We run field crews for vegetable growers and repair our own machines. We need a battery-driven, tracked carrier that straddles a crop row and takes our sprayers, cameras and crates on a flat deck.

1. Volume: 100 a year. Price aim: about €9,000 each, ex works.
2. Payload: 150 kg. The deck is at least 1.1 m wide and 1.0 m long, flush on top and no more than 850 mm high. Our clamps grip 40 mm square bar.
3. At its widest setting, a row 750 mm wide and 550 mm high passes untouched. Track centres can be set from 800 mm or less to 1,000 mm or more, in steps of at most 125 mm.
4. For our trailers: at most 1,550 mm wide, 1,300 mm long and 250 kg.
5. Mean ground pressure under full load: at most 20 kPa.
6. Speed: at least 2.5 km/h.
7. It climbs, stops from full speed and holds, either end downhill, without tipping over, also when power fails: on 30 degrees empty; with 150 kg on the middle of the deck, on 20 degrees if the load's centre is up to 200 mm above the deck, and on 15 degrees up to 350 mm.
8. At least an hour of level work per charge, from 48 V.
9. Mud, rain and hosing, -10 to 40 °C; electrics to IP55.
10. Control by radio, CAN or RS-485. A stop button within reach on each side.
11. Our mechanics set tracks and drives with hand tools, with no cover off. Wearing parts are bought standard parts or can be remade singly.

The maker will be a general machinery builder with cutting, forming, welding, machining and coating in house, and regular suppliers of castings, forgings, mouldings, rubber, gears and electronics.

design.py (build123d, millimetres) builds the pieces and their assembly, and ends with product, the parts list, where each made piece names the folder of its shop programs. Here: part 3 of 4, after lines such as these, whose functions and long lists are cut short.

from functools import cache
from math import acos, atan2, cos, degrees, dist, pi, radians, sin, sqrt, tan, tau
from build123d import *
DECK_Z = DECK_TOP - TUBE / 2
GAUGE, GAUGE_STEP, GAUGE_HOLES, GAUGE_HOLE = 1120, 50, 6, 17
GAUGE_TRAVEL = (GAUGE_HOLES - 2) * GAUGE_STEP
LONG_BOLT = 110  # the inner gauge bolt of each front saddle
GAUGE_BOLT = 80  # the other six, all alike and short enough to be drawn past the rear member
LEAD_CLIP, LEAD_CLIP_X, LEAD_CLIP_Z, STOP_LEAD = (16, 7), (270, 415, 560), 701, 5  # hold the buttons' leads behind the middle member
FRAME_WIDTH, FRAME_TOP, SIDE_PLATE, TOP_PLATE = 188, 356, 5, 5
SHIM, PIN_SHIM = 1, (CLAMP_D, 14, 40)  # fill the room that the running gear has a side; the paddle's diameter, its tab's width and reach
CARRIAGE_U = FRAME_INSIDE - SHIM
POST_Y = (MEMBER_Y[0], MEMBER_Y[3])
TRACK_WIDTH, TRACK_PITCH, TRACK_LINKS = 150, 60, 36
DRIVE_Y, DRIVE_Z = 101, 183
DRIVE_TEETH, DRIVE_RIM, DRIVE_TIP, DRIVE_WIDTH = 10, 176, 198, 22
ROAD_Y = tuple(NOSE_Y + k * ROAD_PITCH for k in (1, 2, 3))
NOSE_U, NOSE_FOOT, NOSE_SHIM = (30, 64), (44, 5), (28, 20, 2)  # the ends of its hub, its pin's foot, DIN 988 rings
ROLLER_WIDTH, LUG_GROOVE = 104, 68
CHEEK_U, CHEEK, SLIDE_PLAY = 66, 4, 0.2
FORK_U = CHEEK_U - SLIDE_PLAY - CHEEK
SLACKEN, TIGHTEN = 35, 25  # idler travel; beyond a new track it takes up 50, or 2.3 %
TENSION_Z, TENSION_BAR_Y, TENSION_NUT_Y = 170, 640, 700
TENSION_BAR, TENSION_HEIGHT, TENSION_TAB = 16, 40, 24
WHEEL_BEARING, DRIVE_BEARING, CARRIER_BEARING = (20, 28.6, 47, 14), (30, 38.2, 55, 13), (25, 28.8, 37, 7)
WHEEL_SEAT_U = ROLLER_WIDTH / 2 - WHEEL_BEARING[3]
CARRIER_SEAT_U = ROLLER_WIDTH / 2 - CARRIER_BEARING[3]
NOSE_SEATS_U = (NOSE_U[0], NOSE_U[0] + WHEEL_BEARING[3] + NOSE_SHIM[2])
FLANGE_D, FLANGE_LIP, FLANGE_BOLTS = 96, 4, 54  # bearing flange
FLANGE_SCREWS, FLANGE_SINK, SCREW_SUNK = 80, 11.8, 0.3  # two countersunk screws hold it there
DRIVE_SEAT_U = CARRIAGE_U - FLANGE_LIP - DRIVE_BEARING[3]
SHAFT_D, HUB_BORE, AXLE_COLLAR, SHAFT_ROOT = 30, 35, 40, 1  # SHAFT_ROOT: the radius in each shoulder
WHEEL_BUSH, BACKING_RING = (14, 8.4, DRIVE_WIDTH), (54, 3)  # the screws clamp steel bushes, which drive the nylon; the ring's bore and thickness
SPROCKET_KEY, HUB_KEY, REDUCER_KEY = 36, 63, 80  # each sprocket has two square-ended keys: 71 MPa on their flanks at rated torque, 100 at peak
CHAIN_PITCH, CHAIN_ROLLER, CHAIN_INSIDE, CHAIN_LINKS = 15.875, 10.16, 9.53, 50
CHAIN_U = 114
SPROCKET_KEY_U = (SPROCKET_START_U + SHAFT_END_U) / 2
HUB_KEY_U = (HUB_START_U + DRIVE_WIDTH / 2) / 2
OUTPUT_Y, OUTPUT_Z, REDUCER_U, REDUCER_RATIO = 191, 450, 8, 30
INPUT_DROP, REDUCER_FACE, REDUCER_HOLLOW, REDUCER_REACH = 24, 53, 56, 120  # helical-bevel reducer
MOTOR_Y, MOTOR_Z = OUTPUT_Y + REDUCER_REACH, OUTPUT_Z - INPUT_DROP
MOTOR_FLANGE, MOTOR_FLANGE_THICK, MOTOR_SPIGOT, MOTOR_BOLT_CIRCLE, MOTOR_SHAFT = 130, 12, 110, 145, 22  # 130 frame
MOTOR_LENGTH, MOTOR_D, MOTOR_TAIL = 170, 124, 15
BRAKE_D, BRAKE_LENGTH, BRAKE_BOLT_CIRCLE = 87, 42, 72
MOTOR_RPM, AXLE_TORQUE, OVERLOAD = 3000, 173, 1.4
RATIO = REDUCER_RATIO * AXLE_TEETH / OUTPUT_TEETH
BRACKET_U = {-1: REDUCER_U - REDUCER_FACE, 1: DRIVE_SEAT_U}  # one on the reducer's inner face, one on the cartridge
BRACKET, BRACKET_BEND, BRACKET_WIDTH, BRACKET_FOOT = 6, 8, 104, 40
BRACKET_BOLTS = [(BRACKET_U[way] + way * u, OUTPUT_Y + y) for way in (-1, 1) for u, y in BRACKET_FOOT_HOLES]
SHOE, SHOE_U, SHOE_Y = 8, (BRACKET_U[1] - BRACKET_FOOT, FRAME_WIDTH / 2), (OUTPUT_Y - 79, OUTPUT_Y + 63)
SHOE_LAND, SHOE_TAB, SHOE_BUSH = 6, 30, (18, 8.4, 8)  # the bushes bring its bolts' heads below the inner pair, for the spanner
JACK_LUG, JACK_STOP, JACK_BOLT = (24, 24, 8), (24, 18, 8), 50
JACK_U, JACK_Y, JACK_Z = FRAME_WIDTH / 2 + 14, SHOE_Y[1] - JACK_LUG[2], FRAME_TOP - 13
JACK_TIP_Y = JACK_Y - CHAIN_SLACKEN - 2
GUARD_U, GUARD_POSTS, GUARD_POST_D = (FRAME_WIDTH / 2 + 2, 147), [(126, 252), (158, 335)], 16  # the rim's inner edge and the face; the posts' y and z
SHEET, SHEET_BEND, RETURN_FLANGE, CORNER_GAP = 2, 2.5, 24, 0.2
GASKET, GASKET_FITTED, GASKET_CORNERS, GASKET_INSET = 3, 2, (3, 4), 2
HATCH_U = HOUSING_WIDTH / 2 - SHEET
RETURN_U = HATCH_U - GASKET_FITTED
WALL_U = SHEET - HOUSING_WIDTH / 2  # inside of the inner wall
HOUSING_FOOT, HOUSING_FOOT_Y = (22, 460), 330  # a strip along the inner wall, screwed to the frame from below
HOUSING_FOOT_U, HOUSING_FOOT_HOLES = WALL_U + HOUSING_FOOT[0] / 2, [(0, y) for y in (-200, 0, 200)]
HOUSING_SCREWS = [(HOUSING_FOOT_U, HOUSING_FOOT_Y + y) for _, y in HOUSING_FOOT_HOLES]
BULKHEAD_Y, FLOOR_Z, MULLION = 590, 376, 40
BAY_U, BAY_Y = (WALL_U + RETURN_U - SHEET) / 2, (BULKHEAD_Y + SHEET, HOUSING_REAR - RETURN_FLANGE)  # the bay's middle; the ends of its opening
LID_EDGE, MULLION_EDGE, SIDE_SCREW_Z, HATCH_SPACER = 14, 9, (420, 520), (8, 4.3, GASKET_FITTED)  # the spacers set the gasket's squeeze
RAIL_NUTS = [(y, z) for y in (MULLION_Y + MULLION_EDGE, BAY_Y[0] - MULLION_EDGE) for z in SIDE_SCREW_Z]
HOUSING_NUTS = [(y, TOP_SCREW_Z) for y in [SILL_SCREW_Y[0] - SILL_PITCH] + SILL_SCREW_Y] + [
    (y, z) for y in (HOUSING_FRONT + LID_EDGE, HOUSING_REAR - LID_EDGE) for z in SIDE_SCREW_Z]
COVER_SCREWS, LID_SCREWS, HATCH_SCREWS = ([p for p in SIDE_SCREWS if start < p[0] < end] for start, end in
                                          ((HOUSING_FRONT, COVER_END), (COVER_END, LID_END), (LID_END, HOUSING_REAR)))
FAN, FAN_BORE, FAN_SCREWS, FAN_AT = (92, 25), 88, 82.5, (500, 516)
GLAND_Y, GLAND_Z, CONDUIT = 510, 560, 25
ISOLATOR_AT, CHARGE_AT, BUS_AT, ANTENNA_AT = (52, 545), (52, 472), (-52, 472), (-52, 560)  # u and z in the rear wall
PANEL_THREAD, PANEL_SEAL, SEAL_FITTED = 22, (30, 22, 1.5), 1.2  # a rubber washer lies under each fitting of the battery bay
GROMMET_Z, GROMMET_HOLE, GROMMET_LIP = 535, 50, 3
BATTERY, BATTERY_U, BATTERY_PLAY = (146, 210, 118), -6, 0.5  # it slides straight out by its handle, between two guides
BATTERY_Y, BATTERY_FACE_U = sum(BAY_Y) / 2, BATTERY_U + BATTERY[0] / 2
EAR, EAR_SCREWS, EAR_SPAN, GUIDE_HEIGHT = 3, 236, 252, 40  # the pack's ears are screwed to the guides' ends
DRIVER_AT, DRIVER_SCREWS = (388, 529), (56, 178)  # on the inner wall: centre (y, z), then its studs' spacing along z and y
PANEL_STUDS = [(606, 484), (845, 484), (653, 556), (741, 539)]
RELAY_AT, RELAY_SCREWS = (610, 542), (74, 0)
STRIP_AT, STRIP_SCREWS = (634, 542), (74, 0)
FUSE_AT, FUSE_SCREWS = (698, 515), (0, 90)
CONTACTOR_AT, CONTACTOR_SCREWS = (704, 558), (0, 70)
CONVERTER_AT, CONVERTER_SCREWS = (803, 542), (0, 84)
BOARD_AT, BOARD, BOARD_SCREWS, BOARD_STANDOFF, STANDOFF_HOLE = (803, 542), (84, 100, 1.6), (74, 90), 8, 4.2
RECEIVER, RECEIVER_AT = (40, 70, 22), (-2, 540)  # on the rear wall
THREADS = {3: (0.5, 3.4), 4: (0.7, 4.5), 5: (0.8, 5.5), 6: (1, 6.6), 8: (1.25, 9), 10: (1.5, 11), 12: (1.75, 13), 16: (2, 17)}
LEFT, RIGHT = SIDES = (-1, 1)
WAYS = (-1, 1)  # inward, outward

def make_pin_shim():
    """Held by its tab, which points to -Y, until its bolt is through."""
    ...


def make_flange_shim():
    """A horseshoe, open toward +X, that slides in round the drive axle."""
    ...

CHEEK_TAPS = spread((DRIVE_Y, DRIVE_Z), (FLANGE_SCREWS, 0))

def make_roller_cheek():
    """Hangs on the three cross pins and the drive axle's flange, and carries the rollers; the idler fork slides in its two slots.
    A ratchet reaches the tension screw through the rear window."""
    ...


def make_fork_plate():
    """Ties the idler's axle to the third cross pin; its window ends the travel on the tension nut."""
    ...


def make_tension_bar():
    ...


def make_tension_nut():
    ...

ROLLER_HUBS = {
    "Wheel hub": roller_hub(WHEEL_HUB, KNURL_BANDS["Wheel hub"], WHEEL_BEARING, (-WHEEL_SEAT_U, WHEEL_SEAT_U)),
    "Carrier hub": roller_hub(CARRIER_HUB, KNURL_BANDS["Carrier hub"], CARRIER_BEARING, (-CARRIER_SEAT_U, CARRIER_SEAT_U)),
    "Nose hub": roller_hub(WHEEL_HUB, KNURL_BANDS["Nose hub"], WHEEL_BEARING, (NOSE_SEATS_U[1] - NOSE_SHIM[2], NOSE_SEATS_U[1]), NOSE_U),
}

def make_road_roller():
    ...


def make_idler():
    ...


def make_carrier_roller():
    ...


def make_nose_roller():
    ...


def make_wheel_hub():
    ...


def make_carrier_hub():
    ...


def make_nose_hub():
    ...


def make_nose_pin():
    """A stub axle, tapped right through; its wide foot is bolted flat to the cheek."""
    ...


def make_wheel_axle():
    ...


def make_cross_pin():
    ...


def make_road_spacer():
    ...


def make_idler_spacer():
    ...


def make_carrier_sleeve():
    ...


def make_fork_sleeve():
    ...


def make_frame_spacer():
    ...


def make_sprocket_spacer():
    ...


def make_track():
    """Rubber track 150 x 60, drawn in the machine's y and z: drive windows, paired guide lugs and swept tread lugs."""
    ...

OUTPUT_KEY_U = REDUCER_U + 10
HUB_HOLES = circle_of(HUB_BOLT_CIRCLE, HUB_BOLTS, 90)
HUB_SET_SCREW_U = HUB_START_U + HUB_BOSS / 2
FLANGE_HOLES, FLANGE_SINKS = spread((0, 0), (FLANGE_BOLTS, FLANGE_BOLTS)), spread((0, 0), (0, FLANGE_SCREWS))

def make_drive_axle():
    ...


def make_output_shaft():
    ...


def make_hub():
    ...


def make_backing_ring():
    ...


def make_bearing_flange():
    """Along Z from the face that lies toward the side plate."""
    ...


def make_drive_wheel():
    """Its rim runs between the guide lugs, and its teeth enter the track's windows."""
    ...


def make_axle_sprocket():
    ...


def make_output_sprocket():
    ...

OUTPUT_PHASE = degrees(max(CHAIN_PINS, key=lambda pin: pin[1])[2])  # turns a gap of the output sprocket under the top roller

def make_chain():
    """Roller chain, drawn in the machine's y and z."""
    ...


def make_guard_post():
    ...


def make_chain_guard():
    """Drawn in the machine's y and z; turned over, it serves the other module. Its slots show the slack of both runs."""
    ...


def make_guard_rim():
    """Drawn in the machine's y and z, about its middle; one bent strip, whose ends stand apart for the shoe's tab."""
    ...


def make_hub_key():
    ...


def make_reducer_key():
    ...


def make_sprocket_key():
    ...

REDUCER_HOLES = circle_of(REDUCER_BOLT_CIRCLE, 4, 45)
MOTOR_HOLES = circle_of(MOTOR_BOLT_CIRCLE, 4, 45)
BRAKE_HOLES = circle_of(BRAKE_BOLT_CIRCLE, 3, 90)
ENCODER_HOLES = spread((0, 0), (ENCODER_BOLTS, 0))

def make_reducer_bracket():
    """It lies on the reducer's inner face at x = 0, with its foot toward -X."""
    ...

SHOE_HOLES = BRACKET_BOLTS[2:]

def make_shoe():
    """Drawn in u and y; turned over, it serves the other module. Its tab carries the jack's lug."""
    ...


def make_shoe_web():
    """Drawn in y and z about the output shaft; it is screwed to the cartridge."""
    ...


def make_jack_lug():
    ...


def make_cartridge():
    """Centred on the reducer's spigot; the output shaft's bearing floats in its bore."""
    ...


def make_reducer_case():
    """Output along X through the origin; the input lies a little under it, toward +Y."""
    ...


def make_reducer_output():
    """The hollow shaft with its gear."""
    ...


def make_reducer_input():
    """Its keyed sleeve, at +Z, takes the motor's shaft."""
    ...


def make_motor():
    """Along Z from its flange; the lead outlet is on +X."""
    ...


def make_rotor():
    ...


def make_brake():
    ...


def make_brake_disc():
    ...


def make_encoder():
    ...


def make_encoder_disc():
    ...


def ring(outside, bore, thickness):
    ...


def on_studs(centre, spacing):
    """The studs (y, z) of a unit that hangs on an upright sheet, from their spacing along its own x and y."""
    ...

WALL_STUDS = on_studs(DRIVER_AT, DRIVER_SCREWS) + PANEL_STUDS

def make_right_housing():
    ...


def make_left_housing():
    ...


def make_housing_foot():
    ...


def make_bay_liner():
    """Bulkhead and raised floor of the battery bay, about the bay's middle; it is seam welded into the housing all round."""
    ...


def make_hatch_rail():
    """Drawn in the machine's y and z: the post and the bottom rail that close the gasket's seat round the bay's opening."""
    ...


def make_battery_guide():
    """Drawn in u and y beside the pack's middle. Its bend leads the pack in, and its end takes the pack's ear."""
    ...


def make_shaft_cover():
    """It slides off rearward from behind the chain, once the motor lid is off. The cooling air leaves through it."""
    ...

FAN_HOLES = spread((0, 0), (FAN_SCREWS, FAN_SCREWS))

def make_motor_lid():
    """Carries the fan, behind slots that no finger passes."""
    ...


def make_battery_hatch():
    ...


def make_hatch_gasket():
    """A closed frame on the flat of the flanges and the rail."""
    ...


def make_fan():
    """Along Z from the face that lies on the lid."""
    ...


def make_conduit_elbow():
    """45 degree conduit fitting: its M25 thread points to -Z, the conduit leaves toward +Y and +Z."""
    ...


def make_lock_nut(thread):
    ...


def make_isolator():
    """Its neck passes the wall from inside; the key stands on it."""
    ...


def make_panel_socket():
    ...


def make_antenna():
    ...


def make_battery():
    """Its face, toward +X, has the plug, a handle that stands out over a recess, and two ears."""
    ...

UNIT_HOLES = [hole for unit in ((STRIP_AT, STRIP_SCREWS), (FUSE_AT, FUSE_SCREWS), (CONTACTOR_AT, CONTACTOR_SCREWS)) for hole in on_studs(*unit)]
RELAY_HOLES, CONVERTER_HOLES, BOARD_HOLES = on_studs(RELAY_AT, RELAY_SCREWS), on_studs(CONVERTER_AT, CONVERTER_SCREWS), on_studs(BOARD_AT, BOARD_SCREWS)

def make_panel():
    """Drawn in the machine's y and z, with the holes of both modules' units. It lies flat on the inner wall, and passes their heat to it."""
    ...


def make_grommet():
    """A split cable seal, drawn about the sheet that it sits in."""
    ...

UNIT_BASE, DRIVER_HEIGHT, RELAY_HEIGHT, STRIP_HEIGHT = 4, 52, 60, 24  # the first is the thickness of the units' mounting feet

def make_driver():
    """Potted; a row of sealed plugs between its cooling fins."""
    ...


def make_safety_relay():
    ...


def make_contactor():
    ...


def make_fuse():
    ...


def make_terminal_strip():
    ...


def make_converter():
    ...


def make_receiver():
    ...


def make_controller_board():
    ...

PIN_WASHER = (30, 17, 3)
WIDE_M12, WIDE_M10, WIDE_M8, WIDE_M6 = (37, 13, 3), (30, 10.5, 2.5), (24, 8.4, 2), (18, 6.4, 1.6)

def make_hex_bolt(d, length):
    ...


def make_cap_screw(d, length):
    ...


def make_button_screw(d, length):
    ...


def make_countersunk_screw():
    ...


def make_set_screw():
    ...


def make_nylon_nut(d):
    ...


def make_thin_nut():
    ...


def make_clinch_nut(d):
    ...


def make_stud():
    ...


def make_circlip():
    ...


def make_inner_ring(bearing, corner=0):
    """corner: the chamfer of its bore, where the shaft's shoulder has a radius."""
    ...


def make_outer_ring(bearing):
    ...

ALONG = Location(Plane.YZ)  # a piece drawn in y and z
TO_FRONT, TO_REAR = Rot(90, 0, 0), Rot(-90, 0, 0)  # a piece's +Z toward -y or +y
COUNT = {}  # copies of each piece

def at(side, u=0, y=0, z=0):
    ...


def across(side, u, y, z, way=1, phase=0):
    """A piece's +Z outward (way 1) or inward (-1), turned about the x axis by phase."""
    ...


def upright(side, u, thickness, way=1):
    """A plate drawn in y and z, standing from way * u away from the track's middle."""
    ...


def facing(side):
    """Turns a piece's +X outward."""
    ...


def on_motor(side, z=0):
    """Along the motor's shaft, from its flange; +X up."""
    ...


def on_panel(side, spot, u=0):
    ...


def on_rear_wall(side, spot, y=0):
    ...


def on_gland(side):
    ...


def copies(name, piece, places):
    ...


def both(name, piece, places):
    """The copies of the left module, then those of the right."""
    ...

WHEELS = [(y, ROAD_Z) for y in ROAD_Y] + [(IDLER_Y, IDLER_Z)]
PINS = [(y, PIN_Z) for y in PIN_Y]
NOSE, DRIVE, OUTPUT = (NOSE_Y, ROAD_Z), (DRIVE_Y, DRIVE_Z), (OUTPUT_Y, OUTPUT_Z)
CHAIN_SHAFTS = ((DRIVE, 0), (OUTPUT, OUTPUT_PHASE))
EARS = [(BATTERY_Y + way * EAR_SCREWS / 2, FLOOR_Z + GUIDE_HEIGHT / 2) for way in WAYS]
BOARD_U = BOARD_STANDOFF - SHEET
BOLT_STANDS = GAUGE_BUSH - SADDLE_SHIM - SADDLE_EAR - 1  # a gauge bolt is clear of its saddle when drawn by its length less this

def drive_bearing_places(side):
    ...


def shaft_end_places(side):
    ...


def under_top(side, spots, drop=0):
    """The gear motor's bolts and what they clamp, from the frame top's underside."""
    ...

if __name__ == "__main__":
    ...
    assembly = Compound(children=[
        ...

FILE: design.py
        *both("Track", make_track(), lambda s: [at(s) * ALONG]),  # Track
        *both("Roller cheek", make_roller_cheek(), lambda s: [upright(s, CHEEK_U, CHEEK, w) for w in WAYS]),  # Roller cheek
        *both("Fork plate", make_fork_plate(), lambda s: [upright(s, FORK_U, CHEEK, w) for w in WAYS]),  # Fork plate
        *both("Tension nut", make_tension_nut(), lambda s: [at(s, 0, TENSION_NUT_Y, TENSION_Z) * TO_REAR]),  # Tension nut
        *both("Tension bar", make_tension_bar(), lambda s: [at(s, 0, TENSION_BAR_Y, TENSION_Z) * TO_REAR]),  # Tension bar
        *both("Fork washer", ring(*WIDE_M6), lambda s: [across(s, w * (FORK_U + CHEEK), TENSION_BAR_Y + TENSION_BAR / 2, TENSION_Z, w) for w in WAYS]),  # Fork washer
        *both("Fork screw", make_cap_screw(6, 16), lambda s: [across(s, w * (FORK_U + CHEEK + WIDE_M6[2]), TENSION_BAR_Y + TENSION_BAR / 2, TENSION_Z, w) for w in WAYS]),  # Fork screw
        *both("Tension screw", make_hex_bolt(12, 120), lambda s: [at(s, 0, TENSION_BAR_Y, TENSION_Z) * TO_FRONT]),  # Tension screw
        *both("Tension lock nut", make_nylon_nut(12), lambda s: [at(s, 0, TENSION_BAR_Y + TENSION_BAR + SLIDE_PLAY, TENSION_Z) * TO_REAR]),  # Tension lock nut
        *both("Road roller", make_road_roller(), lambda s: [across(s, 0, *p) for p in WHEELS[:-1]]),  # Road roller
        *both("Idler", make_idler(), lambda s: [across(s, 0, *WHEELS[-1])]),  # Idler
        *both("Wheel hub", make_wheel_hub(), lambda s: [across(s, 0, *p) for p in WHEELS]),  # Wheel hub
        *both("Wheel axle", make_wheel_axle(), lambda s: [across(s, 0, *p) for p in WHEELS]),  # Wheel axle
        *both("Wheel bearing inner", make_inner_ring(WHEEL_BEARING), lambda s: [across(s, w * WHEEL_SEAT_U, *p, w) for p in WHEELS for w in WAYS]),  # Wheel bearing inner
        *both("Wheel bearing outer", make_outer_ring(WHEEL_BEARING), lambda s: [across(s, w * WHEEL_SEAT_U, *p, w) for p in WHEELS for w in WAYS]),  # Wheel bearing outer
        *both("Road spacer", make_road_spacer(), lambda s: [across(s, w * ROLLER_WIDTH / 2, *p, w) for p in WHEELS[:-1] for w in WAYS]),  # Road spacer
        *both("Idler spacer", make_idler_spacer(), lambda s: [across(s, w * ROLLER_WIDTH / 2, *WHEELS[-1], w) for w in WAYS]),  # Idler spacer
        *both("Nose roller", make_nose_roller(), lambda s: [across(s, 0, *NOSE, w) for w in WAYS]),  # Nose roller
        *both("Nose hub", make_nose_hub(), lambda s: [across(s, 0, *NOSE, w) for w in WAYS]),  # Nose hub
        *both("Nose pin", make_nose_pin(), lambda s: [across(s, 0, *NOSE, w) for w in WAYS]),  # Nose pin
        *both("Nose bearing inner", make_inner_ring(WHEEL_BEARING), lambda s: [across(s, w * u, *NOSE, w) for w in WAYS for u in NOSE_SEATS_U]),  # Nose bearing inner
        *both("Nose bearing outer", make_outer_ring(WHEEL_BEARING), lambda s: [across(s, w * u, *NOSE, w) for w in WAYS for u in NOSE_SEATS_U]),  # Nose bearing outer
        *both("Nose ring", ring(*NOSE_SHIM), lambda s: [across(s, w * u, *NOSE, -w) for w in WAYS for u in NOSE_SEATS_U]),  # Nose ring
        *both("Nose washer", ring(*WIDE_M10), lambda s: [across(s, w * (NOSE_U[0] - NOSE_SHIM[2]), *NOSE, -w) for w in WAYS]),  # Nose washer
        *both("Nose bolt", make_hex_bolt(10, 16), lambda s: [across(s, w * (NOSE_U[0] - NOSE_SHIM[2] - WIDE_M10[2]), *NOSE, -w) for w in WAYS]),  # Nose bolt
        *both("Axle washer", ring(*WIDE_M10), lambda s: [across(s, w * (CHEEK_U + CHEEK), *p, w) for p in WHEELS + [NOSE] for w in WAYS]),  # Axle washer
        *both("Axle bolt", make_hex_bolt(10, 25), lambda s: [across(s, w * (CHEEK_U + CHEEK + WIDE_M10[2]), *p, w) for p in WHEELS + [NOSE] for w in WAYS]),  # Axle bolt
        *both("Cross pin", make_cross_pin(), lambda s: [across(s, 0, *p) for p in PINS]),  # Cross pin
        *both("Carrier roller", make_carrier_roller(), lambda s: [across(s, 0, *p) for p in PINS]),  # Carrier roller
        *both("Carrier hub", make_carrier_hub(), lambda s: [across(s, 0, *p) for p in PINS]),  # Carrier hub
        *both("Carrier bearing inner", make_inner_ring(CARRIER_BEARING), lambda s: [across(s, w * CARRIER_SEAT_U, *p, w) for p in PINS for w in WAYS]),  # Carrier bearing inner
        *both("Carrier bearing outer", make_outer_ring(CARRIER_BEARING), lambda s: [across(s, w * CARRIER_SEAT_U, *p, w) for p in PINS for w in WAYS]),  # Carrier bearing outer
        *both("Carrier sleeve", make_carrier_sleeve(), lambda s: [across(s, w * ROLLER_WIDTH / 2, *p, w) for p in PINS[:-1] for w in WAYS]),  # Carrier sleeve
        *both("Fork sleeve", make_fork_sleeve(), lambda s: [across(s, w * ROLLER_WIDTH / 2, *PINS[-1], w) for w in WAYS]),  # Fork sleeve
        *both("Frame spacer", make_frame_spacer(), lambda s: [across(s, w * (CHEEK_U + CHEEK), *p, w) for p in PINS for w in WAYS]),  # Frame spacer

        *both("Pin shim", make_pin_shim(), lambda s: [Pos(0, *p) * upright(s, CARRIAGE_U, SHIM, w) for p in PINS for w in WAYS]),  # Pin shim
        *both("Pin washer", ring(*PIN_WASHER), lambda s: [across(s, w * FRAME_WIDTH / 2, *p, w) for p in PINS for w in WAYS]),  # Pin washer
        *both("Pin bolt", make_hex_bolt(16, 35), lambda s: [across(s, w * (FRAME_WIDTH / 2 + PIN_WASHER[2]), *p, w) for p in PINS for w in WAYS]),  # Pin bolt

        *both("Drive axle", make_drive_axle(), lambda s: [across(s, 0, *DRIVE)]),  # Drive axle
        *both("Hub", make_hub(), lambda s: [across(s, 0, *DRIVE)]),  # Hub
        *both("Drive wheel", make_drive_wheel(), lambda s: [across(s, 0, *DRIVE)]),  # Drive wheel
        *both("Wheel bush", ring(*WHEEL_BUSH), lambda s: [across(s, -DRIVE_WIDTH / 2, *DRIVE) * Pos(*p) for p in HUB_HOLES]),  # Wheel bush
        *both("Backing ring", make_backing_ring(), lambda s: [across(s, DRIVE_WIDTH / 2, *DRIVE)]),  # Backing ring
        *both("Wheel screw", make_cap_screw(8, 35), lambda s: [across(s, DRIVE_WIDTH / 2 + BACKING_RING[1], *DRIVE) * Pos(*p) for p in HUB_HOLES]),  # Wheel screw
        *both("Hub set screw", make_set_screw(), lambda s: [at(s, HUB_SET_SCREW_U, DRIVE_Y - HUB_BORE / 2 - 10, DRIVE_Z) * TO_FRONT]),  # Hub set screw
        *both("Hub key", make_hub_key(), lambda s: [across(s, HUB_KEY_U, *DRIVE)]),  # Hub key
        *both("Reducer key", make_reducer_key(), lambda s: [across(s, OUTPUT_KEY_U, *OUTPUT, phase=OUTPUT_PHASE)]),  # Reducer key
        *both("Sprocket key", make_sprocket_key(), lambda s: [across(s, SPROCKET_KEY_U, *p, phase=a + turn) for p, a in CHAIN_SHAFTS for turn in (0, 180)]),  # Sprocket key
        *both("Bearing flange", make_bearing_flange(), lambda s: [across(s, w * CARRIAGE_U, *DRIVE, -w) for w in WAYS]),  # Bearing flange
        *both("Flange screw", make_countersunk_screw(), lambda s: [across(s, w * (CARRIAGE_U - SCREW_SUNK), *p, w) for w in WAYS for p in CHEEK_TAPS]),  # Flange screw
        *both("Drive bearing inner", make_inner_ring(DRIVE_BEARING, SHAFT_ROOT), drive_bearing_places),  # Drive bearing inner
        *both("Drive bearing outer", make_outer_ring(DRIVE_BEARING), drive_bearing_places),  # Drive bearing outer
        *both("Circlip", make_circlip(), lambda s: [across(s, DRIVE_SEAT_U, *DRIVE, -1)]),  # Circlip
        *both("Flange shim", make_flange_shim(), lambda s: [Pos(0, *DRIVE) * upright(s, CARRIAGE_U, SHIM, w) for w in WAYS]),  # Flange shim
        *both("Flange bolt", make_hex_bolt(8, 20), lambda s: [across(s, w * FRAME_WIDTH / 2, *DRIVE, w) * Pos(*p) for w in WAYS for p in FLANGE_HOLES]),  # Flange bolt
        *both("Sprocket spacer", make_sprocket_spacer(), lambda s: [across(s, CARRIAGE_U - FLANGE_LIP, *p) for p in (DRIVE, OUTPUT)]),  # Sprocket spacer
        *both("Axle sprocket", make_axle_sprocket(), lambda s: [across(s, 0, *DRIVE)]),  # Axle sprocket
        *both("Output sprocket", make_output_sprocket(), lambda s: [across(s, 0, *OUTPUT, phase=OUTPUT_PHASE)]),  # Output sprocket
        *both("Output shaft", make_output_shaft(), lambda s: [across(s, 0, *OUTPUT, phase=OUTPUT_PHASE)]),  # Output shaft
        *both("End washer", ring(*WIDE_M12), shaft_end_places),  # End washer
        *both("End bolt", make_hex_bolt(12, 25), lambda s: [p * Pos(0, 0, WIDE_M12[2]) for p in shaft_end_places(s)]),  # End bolt
        *both("Chain", make_chain(), lambda s: [at(s, CHAIN_U) * ALONG]),  # Chain
        *both("Guard post", make_guard_post(), lambda s: [across(s, FRAME_WIDTH / 2, *p) for p in GUARD_POSTS]),  # Guard post
        *both("Chain guard", make_chain_guard(), lambda s: [upright(s, GUARD_U[1], SHEET)]),  # Chain guard
        *both("Guard rim", make_guard_rim(), lambda s: [at(s, sum(GUARD_U) / 2) * ALONG]),  # Guard rim
        *both("Guard washer", ring(*WIDE_M6), lambda s: [across(s, GUARD_U[1] + SHEET, *p) for p in GUARD_POSTS]),  # Guard washer
        *both("Guard screw", make_cap_screw(6, 16), lambda s: [across(s, GUARD_U[1] + SHEET + WIDE_M6[2], *p) for p in GUARD_POSTS]),  # Guard screw

        *both("Reducer bracket", make_reducer_bracket(), lambda s: [at(s, BRACKET_U[-1], OUTPUT_Y) * facing(-s)]),  # Reducer bracket
        *both("Shoe", make_shoe(), lambda s: [at(s, z=FRAME_TOP + SHOE / 2) * Rot(0, 90 - 90 * s, 0) * Pos(0, 0, -SHOE / 2)]),  # Shoe
        *both("Shoe web", make_shoe_web(), lambda s: [Pos(0, *OUTPUT) * upright(s, BRACKET_U[1], BRACKET)]),  # Shoe web
        *both("Jack lug", make_jack_lug(), lambda s: [at(s, JACK_U, JACK_Y + JACK_LUG[2], FRAME_TOP - JACK_LUG[1] / 2) * TO_FRONT]),  # Jack lug
        *both("Bracket washer", ring(*WIDE_M8), lambda s: under_top(s, BRACKET_BOLTS)),  # Bracket washer
        *both("Bracket bolt", make_hex_bolt(8, 16), lambda s: under_top(s, BRACKET_BOLTS[:2], WIDE_M8[2])),  # Bracket bolt
        *both("Shoe bush", ring(*SHOE_BUSH), lambda s: under_top(s, SHOE_HOLES, WIDE_M8[2])),  # Shoe bush
        *both("Shoe bolt", make_hex_bolt(8, 25), lambda s: under_top(s, SHOE_HOLES, WIDE_M8[2] + SHOE_BUSH[2])),  # Shoe bolt
        *both("Jack bolt", make_hex_bolt(8, JACK_BOLT), lambda s: [at(s, JACK_U, JACK_TIP_Y + JACK_BOLT, JACK_Z) * TO_REAR]),  # Jack bolt
        *both("Jack nut", make_thin_nut(), lambda s: [at(s, JACK_U, JACK_Y + JACK_LUG[2], JACK_Z) * TO_REAR]),  # Jack nut
        *both("Reducer case", make_reducer_case(), lambda s: [at(s, REDUCER_U, *OUTPUT)]),  # Reducer case
        *both("Reducer output", make_reducer_output(), lambda s: [across(s, REDUCER_U, *OUTPUT, phase=OUTPUT_PHASE)]),  # Reducer output
        *both("Reducer input", make_reducer_input(), lambda s: [on_motor(s, -REDUCER_REACH)]),  # Reducer input
        *both("Reducer screw", make_cap_screw(8, 20), lambda s: [across(s, BRACKET_U[-1] - BRACKET, *OUTPUT, -1) * Pos(*p) for p in REDUCER_HOLES]),  # Reducer screw
        *both("Cartridge", make_cartridge(), lambda s: [across(s, 0, *OUTPUT)]),  # Cartridge
        *both("Cartridge screw", make_cap_screw(8, 30), lambda s: [across(s, BRACKET_U[1] + BRACKET, *OUTPUT) * Pos(*p) for p in REDUCER_HOLES]),  # Cartridge screw
        *both("Motor", make_motor(), lambda s: [on_motor(s)]),  # Motor
        *both("Rotor", make_rotor(), lambda s: [on_motor(s)]),  # Rotor
        *both("Motor screw", make_cap_screw(8, 25), lambda s: [on_motor(s, MOTOR_FLANGE_THICK) * Pos(*p) for p in MOTOR_HOLES]),  # Motor screw
        *both("Brake", make_brake(), lambda s: [on_motor(s, MOTOR_LENGTH)]),  # Brake
        *both("Brake disc", make_brake_disc(), lambda s: [on_motor(s, MOTOR_LENGTH)]),  # Brake disc
        *both("Brake screw", make_cap_screw(4, 50), lambda s: [on_motor(s, MOTOR_LENGTH + BRAKE_LENGTH) * Pos(*p) for p in BRAKE_HOLES]),  # Brake screw
        *both("Encoder", make_encoder(), lambda s: [on_motor(s, MOTOR_LENGTH + BRAKE_LENGTH)]),  # Encoder
        *both("Encoder disc", make_encoder_disc(), lambda s: [on_motor(s, MOTOR_LENGTH + BRAKE_LENGTH)]),  # Encoder disc
        *both("Encoder screw", make_cap_screw(3, 8), lambda s: [on_motor(s, MOTOR_LENGTH + BRAKE_LENGTH + 2) * Pos(*p) for p in ENCODER_HOLES]),  # Encoder screw

        *copies("Left housing", make_left_housing(), [at(LEFT)]),  # Left housing
        *copies("Right housing", make_right_housing(), [at(RIGHT)]),  # Right housing
        *both("Housing foot", make_housing_foot(), lambda s: [at(s, HOUSING_FOOT_U, HOUSING_FOOT_Y, FRAME_TOP)]),  # Housing foot
        *both("Bay liner", make_bay_liner(), lambda s: [at(s, BAY_U)]),  # Bay liner
        *both("Hatch rail", make_hatch_rail(), lambda s: [upright(s, RETURN_U - SHEET, SHEET)]),  # Hatch rail
        *both("Battery guide", make_battery_guide(), lambda s: [at(s, 0, BATTERY_Y, FLOOR_Z + GUIDE_HEIGHT / 2) * facing(s) * Rot(turn, 0, 0) for turn in (90 + 90 * s, 90 - 90 * s)]),  # Battery guide
        *both("Guide nut", make_clinch_nut(5), lambda s: [across(s, BATTERY_FACE_U - EAR - SHEET, *p, -1) for p in EARS]),  # Guide nut
        *both("Housing nut", make_clinch_nut(5), lambda s: [at(s, *p, FRAME_TOP + SHEET) for p in HOUSING_SCREWS]),  # Housing nut
        *both("Housing screw", make_cap_screw(5, 10), lambda s: [at(s, *p, FRAME_TOP - TOP_PLATE) * Rot(180, 0, 0) for p in HOUSING_SCREWS]),  # Housing screw
        *both("Clinch nut", make_clinch_nut(4), lambda s: [across(s, RETURN_U - SHEET, *p, -1) for p in HOUSING_NUTS]),  # Clinch nut
        *both("Rail nut", make_clinch_nut(4), lambda s: [across(s, RETURN_U - SHEET, *p, -1) for p in RAIL_NUTS]),  # Rail nut
        *both("Wall stud", make_stud(), lambda s: [across(s, WALL_U - SHEET, *p) for p in WALL_STUDS]),  # Wall stud
        *both("Shaft cover", make_shaft_cover(), lambda s: [upright(s, RETURN_U, SHEET)]),  # Shaft cover
        *both("Motor lid", make_motor_lid(), lambda s: [upright(s, RETURN_U, SHEET)]),  # Motor lid
        *both("Cover screw", make_button_screw(4, 8), lambda s: [across(s, RETURN_U + SHEET, *p) for p in COVER_SCREWS]),  # Cover screw
        *both("Lid screw", make_button_screw(4, 8), lambda s: [across(s, RETURN_U + SHEET, *p) for p in LID_SCREWS]),  # Lid screw
        *both("Fan", make_fan(), lambda s: [across(s, RETURN_U, *FAN_AT, -1)]),  # Fan
        *both("Fan screw", make_button_screw(4, 35), lambda s: [across(s, RETURN_U + SHEET, *FAN_AT) * Pos(*p) for p in FAN_HOLES]),  # Fan screw
        *both("Fan nut", make_nylon_nut(4), lambda s: [across(s, RETURN_U - FAN[1], *FAN_AT, -1) * Pos(*p) for p in FAN_HOLES]),  # Fan nut
        *both("Battery hatch", make_battery_hatch(), lambda s: [upright(s, HATCH_U, SHEET)]),  # Battery hatch
        *both("Hatch gasket", make_hatch_gasket(), lambda s: [upright(s, HATCH_U - GASKET, GASKET)]),  # Hatch gasket
        *both("Hatch spacer", ring(*HATCH_SPACER), lambda s: [across(s, RETURN_U, *p) for p in HATCH_SCREWS]),  # Hatch spacer
        *both("Hatch screw", make_button_screw(4, 12), lambda s: [across(s, HATCH_U + SHEET, *p) for p in HATCH_SCREWS]),  # Hatch screw
        *both("Grommet", make_grommet(), lambda s: [at(s, BAY_U, BULKHEAD_Y + SHEET / 2, GROMMET_Z) * TO_FRONT]),  # Grommet
        *both("Conduit elbow", make_conduit_elbow(), lambda s: [on_gland(s)]),  # Conduit elbow
        *both("Elbow nut", make_lock_nut(CONDUIT), lambda s: [across(s, WALL_U, GLAND_Y, GLAND_Z)]),  # Elbow nut
        *both("Isolator", make_isolator(), lambda s: [on_rear_wall(s, ISOLATOR_AT, -SHEET - SEAL_FITTED)]),  # Isolator
        *both("Charge socket", make_panel_socket(), lambda s: [on_rear_wall(s, CHARGE_AT, SEAL_FITTED)]),  # Charge socket
        *copies("Bus socket", make_panel_socket(), [on_rear_wall(RIGHT, BUS_AT, SEAL_FITTED)]),  # Bus socket
        *both("Panel seal", ring(*PANEL_SEAL), lambda s: [on_rear_wall(s, ISOLATOR_AT, -SHEET - PANEL_SEAL[2]), on_rear_wall(s, CHARGE_AT)]),  # Panel seal
        *copies("Link seal", ring(*PANEL_SEAL), [on_rear_wall(RIGHT, p) for p in (BUS_AT, ANTENNA_AT)]),  # Link seal
        *both("Panel nut", make_lock_nut(PANEL_THREAD), lambda s: [on_rear_wall(s, ISOLATOR_AT), on_rear_wall(s, CHARGE_AT, -SHEET - 5)]),  # Panel nut
        *copies("Antenna", make_antenna(), [on_rear_wall(RIGHT, ANTENNA_AT, SEAL_FITTED)]),  # Antenna
        *copies("Antenna nut", make_lock_nut(PANEL_THREAD), [on_rear_wall(RIGHT, ANTENNA_AT, -SHEET - 5)]),  # Antenna nut
        *copies("Bus socket nut", make_lock_nut(PANEL_THREAD), [on_rear_wall(RIGHT, BUS_AT, -SHEET - 5)]),  # Bus socket nut

        *both("Battery", make_battery(), lambda s: [at(s, BATTERY_U, BATTERY_Y, FLOOR_Z) * facing(s)]),  # Battery
        *both("Battery screw", make_cap_screw(5, 10), lambda s: [across(s, BATTERY_FACE_U, *p) for p in EARS]),  # Battery screw
        *both("Driver", make_driver(), lambda s: [across(s, WALL_U, *DRIVER_AT)]),  # Driver
        *both("Driver nut", make_nylon_nut(4), lambda s: [across(s, WALL_U + UNIT_BASE, *p) for p in on_studs(DRIVER_AT, DRIVER_SCREWS)]),  # Driver nut
        *both("Panel", make_panel(), lambda s: [upright(s, -WALL_U - SHEET, SHEET, -1)]),  # Panel
        *both("Wall nut", make_nylon_nut(4), lambda s: [on_panel(s, p) for p in PANEL_STUDS]),  # Wall nut
        *both("Contactor", make_contactor(), lambda s: [on_panel(s, CONTACTOR_AT)]),  # Contactor
        *both("Fuse", make_fuse(), lambda s: [on_panel(s, FUSE_AT)]),  # Fuse
        *both("Terminal strip", make_terminal_strip(), lambda s: [on_panel(s, STRIP_AT)]),  # Terminal strip
        *copies("Converter", make_converter(), [on_panel(LEFT, CONVERTER_AT)]),  # Converter
        *copies("Safety relay", make_safety_relay(), [on_panel(RIGHT, RELAY_AT)]),  # Safety relay
        *both("Unit stud", make_stud(), lambda s: [on_panel(s, p, -SHEET) for p in UNIT_HOLES + (CONVERTER_HOLES if s == LEFT else RELAY_HOLES)]),  # Unit stud
        *both("Unit nut", make_nylon_nut(4), lambda s: [on_panel(s, p, UNIT_BASE) for p in UNIT_HOLES + (CONVERTER_HOLES if s == LEFT else RELAY_HOLES)]),  # Unit nut
        *copies("Receiver", make_receiver(), [on_rear_wall(RIGHT, RECEIVER_AT, -SHEET) * Rot(180, 0, 0)]),  # Receiver
        *copies("Standoff", ring(STANDOFF_HOLE, 3, BOARD_STANDOFF), [on_panel(RIGHT, p, -SHEET) for p in BOARD_HOLES]),  # Standoff
        *copies("Controller board", make_controller_board(), [on_panel(RIGHT, BOARD_AT, BOARD_U)]),  # Controller board
        *copies("Board screw", make_cap_screw(3, 8), [on_panel(RIGHT, p, BOARD_U + BOARD[2]) for p in BOARD_HOLES]),  # Board screw
    ])

    # ============================================================ pieces
    WHITE, BLACK, ZINC, DARK = "#eeeeec paint", "black paint", "zinc steel", "blackened steel"
    S235, S355, C45, NYLON, AL5052 = "mild steel S235", "structural steel S355", "steel C45", "PA6", "aluminium 5052-H32"

    def made(material, finish, *names, **more):
        return {name: {"folder": name.lower().replace(" ", "_"), "material": material, "finish": finish, **more} for name in names}

    def bought(what, finish, *names, **more):
        return {name: {"bought": what, "finish": finish, **more} for name in names}

    def thread(d, start, end, male=False, pitch=None):
        return {"male": male, "d": d, "pitch": pitch or THREADS[d][0], "from": list(start), "to": list(end)}

    def panel_thread(d, z0, z1, male):
        return [thread(d, (0, 0, z0), (0, 0, z1), male, 1.5)]

    REDUCER = "helical-bevel gear reducer 30:1, 250 N m, 4 kW in at 3000 rpm, hollow shaft 30, oil thermistor, IP65"
    MOTOR = "brushless motor 48 V 2 kW 3000 rpm with Hall sensors and thermistor, 130 frame, IP65"
    BRAKE = "spring-applied brake 24 V 20 W, adjustable, bedded in and set to 2 N m within 10 %, IP65"
    ENCODER = "incremental encoder 5 V, 1024 lines, hollow shaft, IP65"
    BEARING_6006 = "ball bearing 6006-2RS, 30 x 55 x 13"
    BEARING_6204, BEARING_6805 = "ball bearing 6204-2RS C4, 20 x 47 x 14", "ball bearing 6805-2RS C4, 25 x 37 x 7"
    pieces = {
        **made(S235, WHITE, "Front member", "Gauge member"),
        **made(S235, WHITE, "Crush sleeve", inside=DARK),
        **made(S235, WHITE, "Rear member", "Cross member", "Deck rail", "Front run", "Middle run", "Rear run", "Post", "Tie tube", "Foot plate", "Gusset",
               "Saddle seat", "Saddle ear", "Tapped ear", "Stop tab", "Side plate", "Outer plate", "End block", "Sill", "Jack stop", "Tie eye", "Guard post"),
        **made(S235, DARK, "Gauge bush"),
        **made("steel DC01", ZINC, "Saddle shim"),
        **made(S355, WHITE, "Frame top"),
        **made(S355, BLACK, "Roller cheek", "Fork plate"),
        **made(S235, ZINC, "Reducer bracket", "Jack lug", "Backing ring", "Road spacer", "Idler spacer", "Sprocket spacer"),
        **made(S355, ZINC, "Tension bar", "Shoe", "Shoe web"),
        **made(S355, ZINC, "Tension nut", threads=[thread(12, (0, 0, 0), (0, 0, TENSION_BAR))]),
        **made("steel DC01", DARK, "Pin shim", "Flange shim"),
        **made(AL5052, WHITE, "Left housing", "Right housing", "Housing foot", "Bay liner", "Hatch rail", "Battery guide", "Shaft cover", "Motor lid", "Battery hatch",
               "Chain guard", "Guard rim"),
        **made(C45, ZINC, "Wheel axle", "Nose pin", "Cross pin", "Carrier sleeve", "Fork sleeve", "Drive axle", "Output shaft", "Hub"),
        **made(C45, DARK, "Axle sprocket", "Output sprocket"),
        **made(NYLON, "black plastic", "Road roller", "Nose roller", "Idler", "Carrier roller", "Drive wheel"),
        **made("aluminium 6061-T6", "black anodised aluminium", "Bearing flange", "Cartridge", "Frame spacer"),
        **made("aluminium 6061-T6", "aluminium", *ROLLER_HUBS),
        **made(AL5052, "aluminium", "Panel"),
        **made("foam", "light grey foam", "Hatch gasket"),
        **made("FR4", "green plastic", "Controller board"),
        **bought(f"rubber track {TRACK_WIDTH} x {TRACK_PITCH} x {TRACK_LINKS}, aramid cords", "black rubber", "Track", material="rubber NR", grams=7500),
        **bought(f"O-ring roller chain 530, 5/8 x 3/8 inch, 42 kN, {CHAIN_LINKS} links", DARK, "Chain", material="steel", grams=950),
        **bought(REDUCER, "#9fb0bd paint", "Reducer case", material="aluminium", grams=5200,
                 threads=[thread(8, (e * REDUCER_FACE, y, z), (e * (REDUCER_FACE - 16), y, z)) for e in WAYS for y, z in REDUCER_HOLES]
                 + [thread(8, (x, REDUCER_REACH, z - INPUT_DROP), (x, REDUCER_REACH - 16, z - INPUT_DROP)) for x, z in MOTOR_HOLES]),
        **bought(REDUCER, "steel", "Reducer output", material="steel", grams=2900),
        **bought(REDUCER, "steel", "Reducer input", material="steel", grams=400),
        **bought(MOTOR, BLACK, "Motor", material="aluminium", grams=5200, threads=[thread(4, (*p, MOTOR_LENGTH), (*p, MOTOR_LENGTH - 14)) for p in BRAKE_HOLES]),
        **bought(MOTOR, "steel", "Rotor", material="steel", grams=2600),
        **bought(BRAKE, ZINC, "Brake", material="steel", grams=850, threads=[thread(3, (*p, BRAKE_LENGTH), (*p, BRAKE_LENGTH - 10)) for p in ENCODER_HOLES]),
        **bought(BRAKE, "steel", "Brake disc", material="steel", grams=90),
        **bought(ENCODER, "black plastic", "Encoder", material="aluminium", grams=90),
        **bought(ENCODER, "steel", "Encoder disc", material="steel", grams=30),
        **bought("lithium battery pack 48 V 20 Ah, 60 A, 100 A peak, with protection board and thermistor", "#2456a8 plastic", "Battery", grams=6000),
        **bought("brushless motor driver 48 V, 50 A, 70 A peak, isolated CAN, Hall, encoder and two thermistor inputs, potted, IP66", "black anodised aluminium", "Driver", material="aluminium", grams=1100),
        **bought("fan 24 V 10 W, 92 x 25, 140 m3/h, IP68", "black plastic", "Fan", grams=150),
        **bought("DC contactor 48 V 100 A with precharge resistor, coil 24 V 6 W", "black plastic", "Contactor", grams=200),
        **bought("fuse holder with 70 A 58 V fuse", "black plastic", "Fuse", grams=90),
        **bought("plug-in terminal strip, 12 poles, 10 A", "green plastic", "Terminal strip", grams=40),
        **bought("safety relay 24 V, two channels with cross-fault detection, monitored reset, two instant contacts and two delayed by 1.2 s, 6 A", "yellow plastic", "Safety relay", grams=150),
        **bought("isolated DC-DC converter 48 V to 24 V 5 A, fused input", "aluminium", "Converter", material="aluminium", grams=280),
        **bought("radio receiver 2.4 GHz 5 V, SBUS, with two stop contacts and a reset contact", "black plastic", "Receiver", grams=60),
        **bought("latching stop button 22 mm, two contacts 24 V 5 A, sealed body, IP67", "red plastic", "Stop button", grams=60, threads=panel_thread(PANEL_THREAD, 0, -16, True)),
        **bought("battery isolator switch 48 V 100 A, IP65", "red plastic", "Isolator", grams=130, threads=panel_thread(PANEL_THREAD, 0, 14, True)),
        **bought("panel socket with cap, 2 poles, 10 A, IP67", "black plastic", "Charge socket", grams=25, threads=panel_thread(PANEL_THREAD, 0, -14, True)),
        **bought("panel socket with cap, 5 poles, CAN and RS-485, IP67", "black plastic", "Bus socket", grams=25, threads=panel_thread(PANEL_THREAD, 0, -14, True)),
        **bought("panel antenna 2.4 GHz with coaxial lead, IP67", "black plastic", "Antenna", grams=40, threads=panel_thread(PANEL_THREAD, 0, -14, True)),
        **bought("lock nut M22x1.5", "black plastic", "Panel nut", "Stop button nut", "Bus socket nut", "Antenna nut", grams=3, threads=panel_thread(PANEL_THREAD, 0, 5, False)),
        **bought("sealing washer M22, 30 x 22 x 1.5", "black rubber", "Panel seal", "Link seal", material="rubber EPDM"),
        **bought("conduit elbow gland M25x1.5, 45 degrees", "black plastic", "Conduit elbow", grams=25, threads=panel_thread(CONDUIT, 0, -10, True)),
        **bought("lock nut M25x1.5", "black plastic", "Elbow nut", grams=3, threads=panel_thread(CONDUIT, 0, 5, False)),
        **bought("releasable cable tie 4.8 x 250", "white plastic", "Cable tie", material="PA6", grams=2, flexible=True),
        **bought("conduit tee 25 with a gland for two leads, IP66", "black plastic", "Conduit tee", material="PA6"),
        **bought(f"self-adhesive cable clip for a {STOP_LEAD} mm lead", "white plastic", "Lead clip", material="PA6"),
        **bought(f"split grommet for a {GROMMET_HOLE} hole, six cables, IP66", "black rubber", "Grommet", material="rubber EPDM", grams=18),
        **bought(BEARING_6204, "steel", "Wheel bearing inner", "Nose bearing inner", material="steel", grams=35),
        **bought(BEARING_6204, "steel", "Wheel bearing outer", "Nose bearing outer", material="steel", grams=75),
        **bought(BEARING_6006, "steel", "Drive bearing inner", material="steel", grams=45),
        **bought(BEARING_6006, "steel", "Drive bearing outer", material="steel", grams=75),
        **bought(BEARING_6805, "steel", "Carrier bearing inner", material="steel", grams=8),
        **bought(BEARING_6805, "steel", "Carrier bearing outer", material="steel", grams=14),
        **bought("circlip DIN 472 55x2", DARK, "Circlip", material="spring steel", flexible=True),
        **bought("supporting ring DIN 988 20x28x2", "steel", "Nose ring", material="steel"),
        **bought("spacer bush 14 x 8.4 x 22", ZINC, "Wheel bush", material="steel"),
        **bought("spacer bush 18 x 8.4 x 8", ZINC, "Shoe bush", material="steel"),
        **bought(f"parallel key DIN 6885 A 10x8x{HUB_KEY}", "steel", "Hub key", material="steel"),
        **bought(f"parallel key DIN 6885 A 8x7x{REDUCER_KEY}", "steel", "Reducer key", material="steel"),
        **bought(f"parallel key DIN 6885 B 8x7x{SPROCKET_KEY}", "steel", "Sprocket key", material="steel"),
        **bought("wide washer ISO 7093 M12", DARK, "End washer", material="steel"),
        **bought("wide washer ISO 7093 M10", DARK, "Axle washer", "Nose washer", material="steel"),
        **bought("wide washer ISO 7093 M8", ZINC, "Bracket washer", material="steel"),
        **bought("wide washer ISO 7093 M6", ZINC, "Fork washer", "Guard washer", material="steel"),
        **bought(f"ISO4017 M16x{LONG_BOLT}", DARK, "Long gauge bolt"),
        **bought(f"ISO4017 M16x{GAUGE_BOLT}", DARK, "Gauge bolt"),
        **bought("ISO4017 M16x35", DARK, "Pin bolt"),
        **bought("ISO7089 M16", DARK, "Pin washer"),
        **bought("ISO4017 M12x120", ZINC, "Tension screw"),
        **bought("ISO7040 M12", ZINC, "Tension lock nut"),
        **bought("ISO4017 M12x25", DARK, "End bolt"),
        **bought("ISO4017 M10x25", DARK, "Axle bolt"),
        **bought("ISO4017 M10x16", DARK, "Nose bolt"),
        **bought("ISO4762 M10x20", ZINC, "Foot screw"),
        **bought(f"ISO4017 M8x{JACK_BOLT}", ZINC, "Jack bolt"),
        **bought("ISO4017 M8x25", ZINC, "Shoe bolt"),
        **bought("ISO4035 M8", ZINC, "Jack nut"),
        **bought("ISO4017 M8x20", DARK, "Flange bolt"),
        **bought("ISO4017 M8x16", ZINC, "Bracket bolt"),
        **bought("ISO4762 M8x35", ZINC, "Wheel screw"),
        **bought("ISO4762 M8x30", ZINC, "Cartridge screw"),
        **bought("ISO4762 M8x25", ZINC, "Motor screw"),
        **bought("ISO4762 M8x20", ZINC, "Reducer screw"),
        **bought("ISO4026 M8x10", DARK, "Hub set screw"),
        **bought("ISO4762 M6x16", ZINC, "Fork screw", "Guard screw"),
        **bought("ISO4762 M4x50", ZINC, "Brake screw"),
        **bought("ISO10642 M5x25", DARK, "Flange screw"),
        **bought("ISO4762 M5x10", ZINC, "Housing screw", "Battery screw"),
        **bought("CLINCH M5", ZINC, "Housing nut", "Guide nut"),
        **bought("ISO7380 M4x35", ZINC, "Fan screw"),
        **bought("ISO7380 M4x12", ZINC, "Hatch screw"),
        **bought("ISO7380 M4x8", ZINC, "Lid screw", "Cover screw"),
        **bought("CLINCH M4", ZINC, "Clinch nut", "Rail nut"),
        **bought("STUD M4x12", WHITE, "Wall stud"),  # their flush heads are coated over with the housing
        **bought("STUD M4x12", ZINC, "Unit stud"),
        **bought("ISO10511 M4", ZINC, "Driver nut", "Wall nut", "Unit nut", "Fan nut"),
        **bought("nylon spacer 8 x 4.3 x 2", "white plastic", "Hatch spacer", material="PA6"),
        **bought("ISO4762 M3x8", ZINC, "Encoder screw", "Board screw"),
        **bought(f"STANDOFF M3x{BOARD_STANDOFF}", ZINC, "Standoff"),
    }

    # ============================================================ bodies, joins and joints
    HAND = {LEFT: "left", RIGHT: "right"}
    DECK = ("Front member", "Rear member", "Gauge member", "Cross member", "Deck rail", "Front run", "Middle run", "Rear run", "Crush sleeve", "Tie eye", "Cable tie",
            "Conduit tee", "Lead clip", "Stop tab", "Stop button", "Stop button nut")
    RIGHT_ONLY = ("Right housing", "Bus socket", "Bus socket nut", "Antenna", "Antenna nut", "Link seal", "Safety relay", "Receiver", "Standoff", "Controller board", "Board screw")
    LEFT_ONLY = ("Left housing", "Converter")
    X, Y, UP, DOWN, FRONT, REAR = [1, 0, 0], [0, 1, 0], [0, 0, 1], [0, 0, -1], [0, -1, 0], [0, 1, 0]

    def every(*names):
        return [f"{name}-{k + 1}" for name in names for k in range(COUNT[name])]

    def of(side, name, *picks):
        """The copies of a piece in one module, or those picked from them."""
        if name in LEFT_ONLY + RIGHT_ONLY:
            return every(name) if (name in RIGHT_ONLY) == (side == RIGHT) else []
        half = COUNT[name] // 2
        return [f"{name}-{k + 1 + half * (side == RIGHT)}" for k in picks or range(half)]

    def point(side, u, y, z):
        return [side * (GAUGE / 2 + u), y, z]

    bodies, joins, joints, couples, stops, drives = {"deck": every(*DECK)}, [], [], [], [], []

    def join(kind, these, those):
        """Each of these to each of those."""
        joins.extend([a, b, kind] for a in these for b in those)

    # MIG welds right round each tube's end, ground flush on top of the deck and round the sleeves, where the saddles slide
    members = ["Front member-1", "Cross member-1", "Cross member-2", "Gauge member-1", "Rear member-1"]
    join("weld", every("Deck rail"), members)
    for k, run in enumerate(("Front run", "Middle run", "Rear run")):
        join("weld", every(run), members[k:k + 2])
    sleeves = every("Crush sleeve")
    join("weld", sleeves[:2 * GAUGE_HOLES], ["Front member-1"])
    join("weld", sleeves[2 * GAUGE_HOLES:], ["Gauge member-1"])
    join("weld", every("Tie eye"), ["Cross member-2"])
    for tie, eye in zip(every("Cable tie"), every("Tie eye")[::2]):
        join("tie", [tie], [eye])
    join("tie", ["Cable tie-2"], every("Conduit tee"))
    join("glue", every("Lead clip"), ["Cross member-2"])

    for side in SIDES:
        hand = HAND[side]
        module, fork, axle, output, rotor = (f"{hand} {name}" for name in ("module", "tension", "drive", "output", "motor"))
        one = lambda name, k=0: of(side, name, k)[0]
        each = lambda *names: [copy for name in names for copy in of(side, name)]

        def hinge(name, on, parts, u, y, z, axis=X, **more):
            bodies[name] = parts
            joints.append({"name": name, "type": "hinge", "on": on, "moves": name, "at": point(side, u, y, z), "axis": axis, **more})

        # The gauge is changed with that side's four bolts out, and locked at one of five holes with 60 N m on each bolt.
        # It is the deck that then rests in the open saddles and can be lifted off, while the module stands on the floor
        bolts = {f"{hand} gauge bolt {k + 1}": (length - BOLT_STANDS) / THREADS[16][0] * 360 for k, length in enumerate([LONG_BOLT] + 3 * [GAUGE_BOLT])}
        joints.append({"name": f"{hand} gauge", "type": "slide", "on": "deck", "moves": module, "at": point(side, 0, POST_Y[0], DECK_Z), "axis": [-side, 0, 0],
                       "range": [0, GAUGE_TRAVEL], "after": bolts, "holds_by": [one("Gauge bolt"), sleeves[GAUGE_HOLES * (side == RIGHT)]], "lifts_off": True})
        for k, (bolt, turns) in enumerate(bolts.items()):
            bodies[bolt] = [each("Long gauge bolt", "Gauge bolt")[k], one("Gauge bush", k)]
            joints.append({"name": bolt, "type": "screw", "on": module, "moves": bolt, "at": point(side, WAYS[k % 2] * GAUGE_STEP / 2, POST_Y[k // 2], DECK_Z),
                           "axis": (FRONT, REAR)[k // 2], "pitch": THREADS[16][0], "range": [0, turns], "comes_out": True})

        hinge(axle, module, each("Drive axle", "Hub", "Drive wheel", "Wheel bush", "Backing ring", "Wheel screw", "Hub set screw", "Hub key", "Axle sprocket")
              + of(side, "Drive bearing inner", 0, 1) + of(side, "Sprocket key", 0, 1) + [one(name) for name in ("Sprocket spacer", "End washer", "End bolt")], 0, *DRIVE)
        hinge(output, module, each("Output shaft", "Reducer output", "Reducer key", "Output sprocket") + [one("Drive bearing inner", 2), one("Sprocket spacer", 1)]
              + of(side, "Sprocket key", 2, 3) + of(side, "End washer", 1, 2) + of(side, "End bolt", 1, 2), REDUCER_U, *OUTPUT)
        hinge(rotor, module, each("Rotor", "Reducer input", "Brake disc", "Encoder disc"), REDUCER_U, MOTOR_Y, MOTOR_Z, Y)
        couples += [{"follows": output, "drive": axle, "between": [one("Output sprocket"), one("Axle sprocket")], "belt": one("Chain")},
                    {"follows": rotor, "drive": output, "ratio": REDUCER_RATIO, "between": [one("Reducer input"), one("Reducer output")], "unit": True}]
        drives.append({"joint": axle, "by": each("Motor", "Rotor"), "rated": AXLE_TORQUE, "peak": round(AXLE_TORQUE * OVERLOAD), "speed": round(6 * MOTOR_RPM / RATIO), "brake": True})

        # The screw draws the fork back until the track is tight; the third pin's and the idler's bolts then clamp it.
        # Those four bolts are slackened a turn before it moves, and the track slackens or stretches with it: neither is drawn
        idler = len(ROAD_Y)
        bodies[fork] = (each("Fork plate", "Tension bar", "Fork washer", "Fork screw", "Idler spacer", "Fork sleeve") + [one("Wheel axle", idler), one("Cross pin", 2)]
                        + [c for name in ("Wheel bearing inner", "Axle washer", "Axle bolt") for c in of(side, name, 2 * idler, 2 * idler + 1)]
                        + [c for name in ("Carrier bearing inner", "Frame spacer", "Pin shim", "Pin washer", "Pin bolt") for c in of(side, name, 4, 5)])
        joints.append({"name": fork, "type": "slide", "on": module, "moves": fork, "at": point(side, 0, *WHEELS[-1]), "axis": Y, "range": [-SLACKEN, TIGHTEN],
                       "holds_by": [one("Pin washer", 4), one("Side plate")]})
        stops += [{"joint": fork, "at": end, "between": [one("Fork plate"), one("Tension nut")]} for end in (-SLACKEN, TIGHTEN)]
        lead = THREADS[12][0] / 360
        hinge(f"{fork} screw", fork, each("Tension screw", "Tension lock nut"), 0, TENSION_BAR_Y, TENSION_Z, Y, range=[-SLACKEN / lead, TIGHTEN / lead])
        couples.append({"follows": fork, "drive": f"{fork} screw", "ratio": lead, "between": [one("Tension nut"), one("Tension screw")]})

        rollers = [(f"road roller {k + 1}", module, one("Road roller", k), "Wheel", k, WHEELS[k]) for k in range(len(ROAD_Y))]
        rollers.append(("idler", fork, one("Idler"), "Wheel", idler, WHEELS[idler]))
        rollers += [(f"nose roller {k + 1}", module, one("Nose roller", k), "Nose", k, NOSE) for k in range(2)]
        rollers += [(f"carrier roller {k + 1}", (module, module, fork)[k], one("Carrier roller", k), "Carrier", k, PINS[k]) for k in range(len(PINS))]
        for name, on, roller, size, k, centre in rollers:
            hub, outer_rings = one(f"{size} hub", k), of(side, f"{size} bearing outer", 2 * k, 2 * k + 1)
            hinge(f"{hand} {name}", on, [roller, hub] + outer_rings, 0, *centre)
            join("press", [roller] + outer_rings, [hub])
            couples.append({"follows": f"{hand} {name}", "drive": axle, "between": [roller, one("Drive wheel")], "belt": one("Track")})
        moving = {copy for parts in bodies.values() for copy in parts}
        bodies[module] = [copy for copy in each(*(name for name in COUNT if name not in DECK)) if copy not in moving]

        # MIG fillet welds; the frame is welded round dummy cross pins, and its top seam is ground flush under the shoe.
        for k in range(2):
            join("weld", [one("Post", k)], [one("Foot plate", k), one("Saddle seat", k), one("Tie tube")])
            join("weld", of(side, "Gusset", 2 * k, 2 * k + 1), [one("Post", k), one("Foot plate", k)])
            join("weld", [one("Saddle ear", k), one("Tapped ear", k)], [one("Saddle seat", k)])
            join("glue", [one("Saddle shim", k)], [one("Tapped ear", k)])  # once it is picked, so that it stays when the module slides
        join("weld", each("Stop tab"), each("Deck rail"))
        join("weld", each("Side plate", "Outer plate"), each("Frame top", "End block"))
        join("weld", each("End block", "Sill"), each("Frame top"))
        join("weld", each("Jack stop", "Guard post"), each("Outer plate"))
        join("weld", each("Guard rim"), each("Chain guard"))
        join("weld", each("Shoe web", "Jack lug"), each("Shoe"))
        join("press", of(side, "Drive bearing inner", 0, 1), each("Drive axle"))
        join("press", [one("Drive bearing inner", 2)], each("Output shaft"))
        join("snap", each("Circlip"), [one("Bearing flange", 1)])
        # TIG seams round the battery bay, ground flush where the gasket sits; the foot is stitched from above only
        shell = each("Left housing", "Right housing")
        join("weld", each("Bay liner", "Hatch rail", "Housing foot"), shell)
        join("weld", each("Hatch rail", "Battery guide"), each("Bay liner"))
        join("press", each("Clinch nut", "Wall stud"), shell)
        join("press", each("Housing nut"), each("Housing foot"))
        join("press", each("Rail nut"), each("Hatch rail"))
        for k in range(2):
            join("press", [one("Guide nut", k)], [one("Battery guide", k)])
        join("press", each("Standoff", "Unit stud"), each("Panel"))
        join("glue", each("Hatch gasket"), each("Battery hatch"))
        join("glue", each("Receiver"), shell)  # foam tape

    # ============================================================ order of assembly
    # The screws of the running gear, the drive axle and the gear motor are set with medium threadlocker.
    def put(parts, way=None, travel=60):
        return {"put": parts, **({"from": way, "travel": travel} if way else {})}

    def group(name, *steps):
        return {"group": name, "steps": [step for step in steps if step.get("put", True)]}
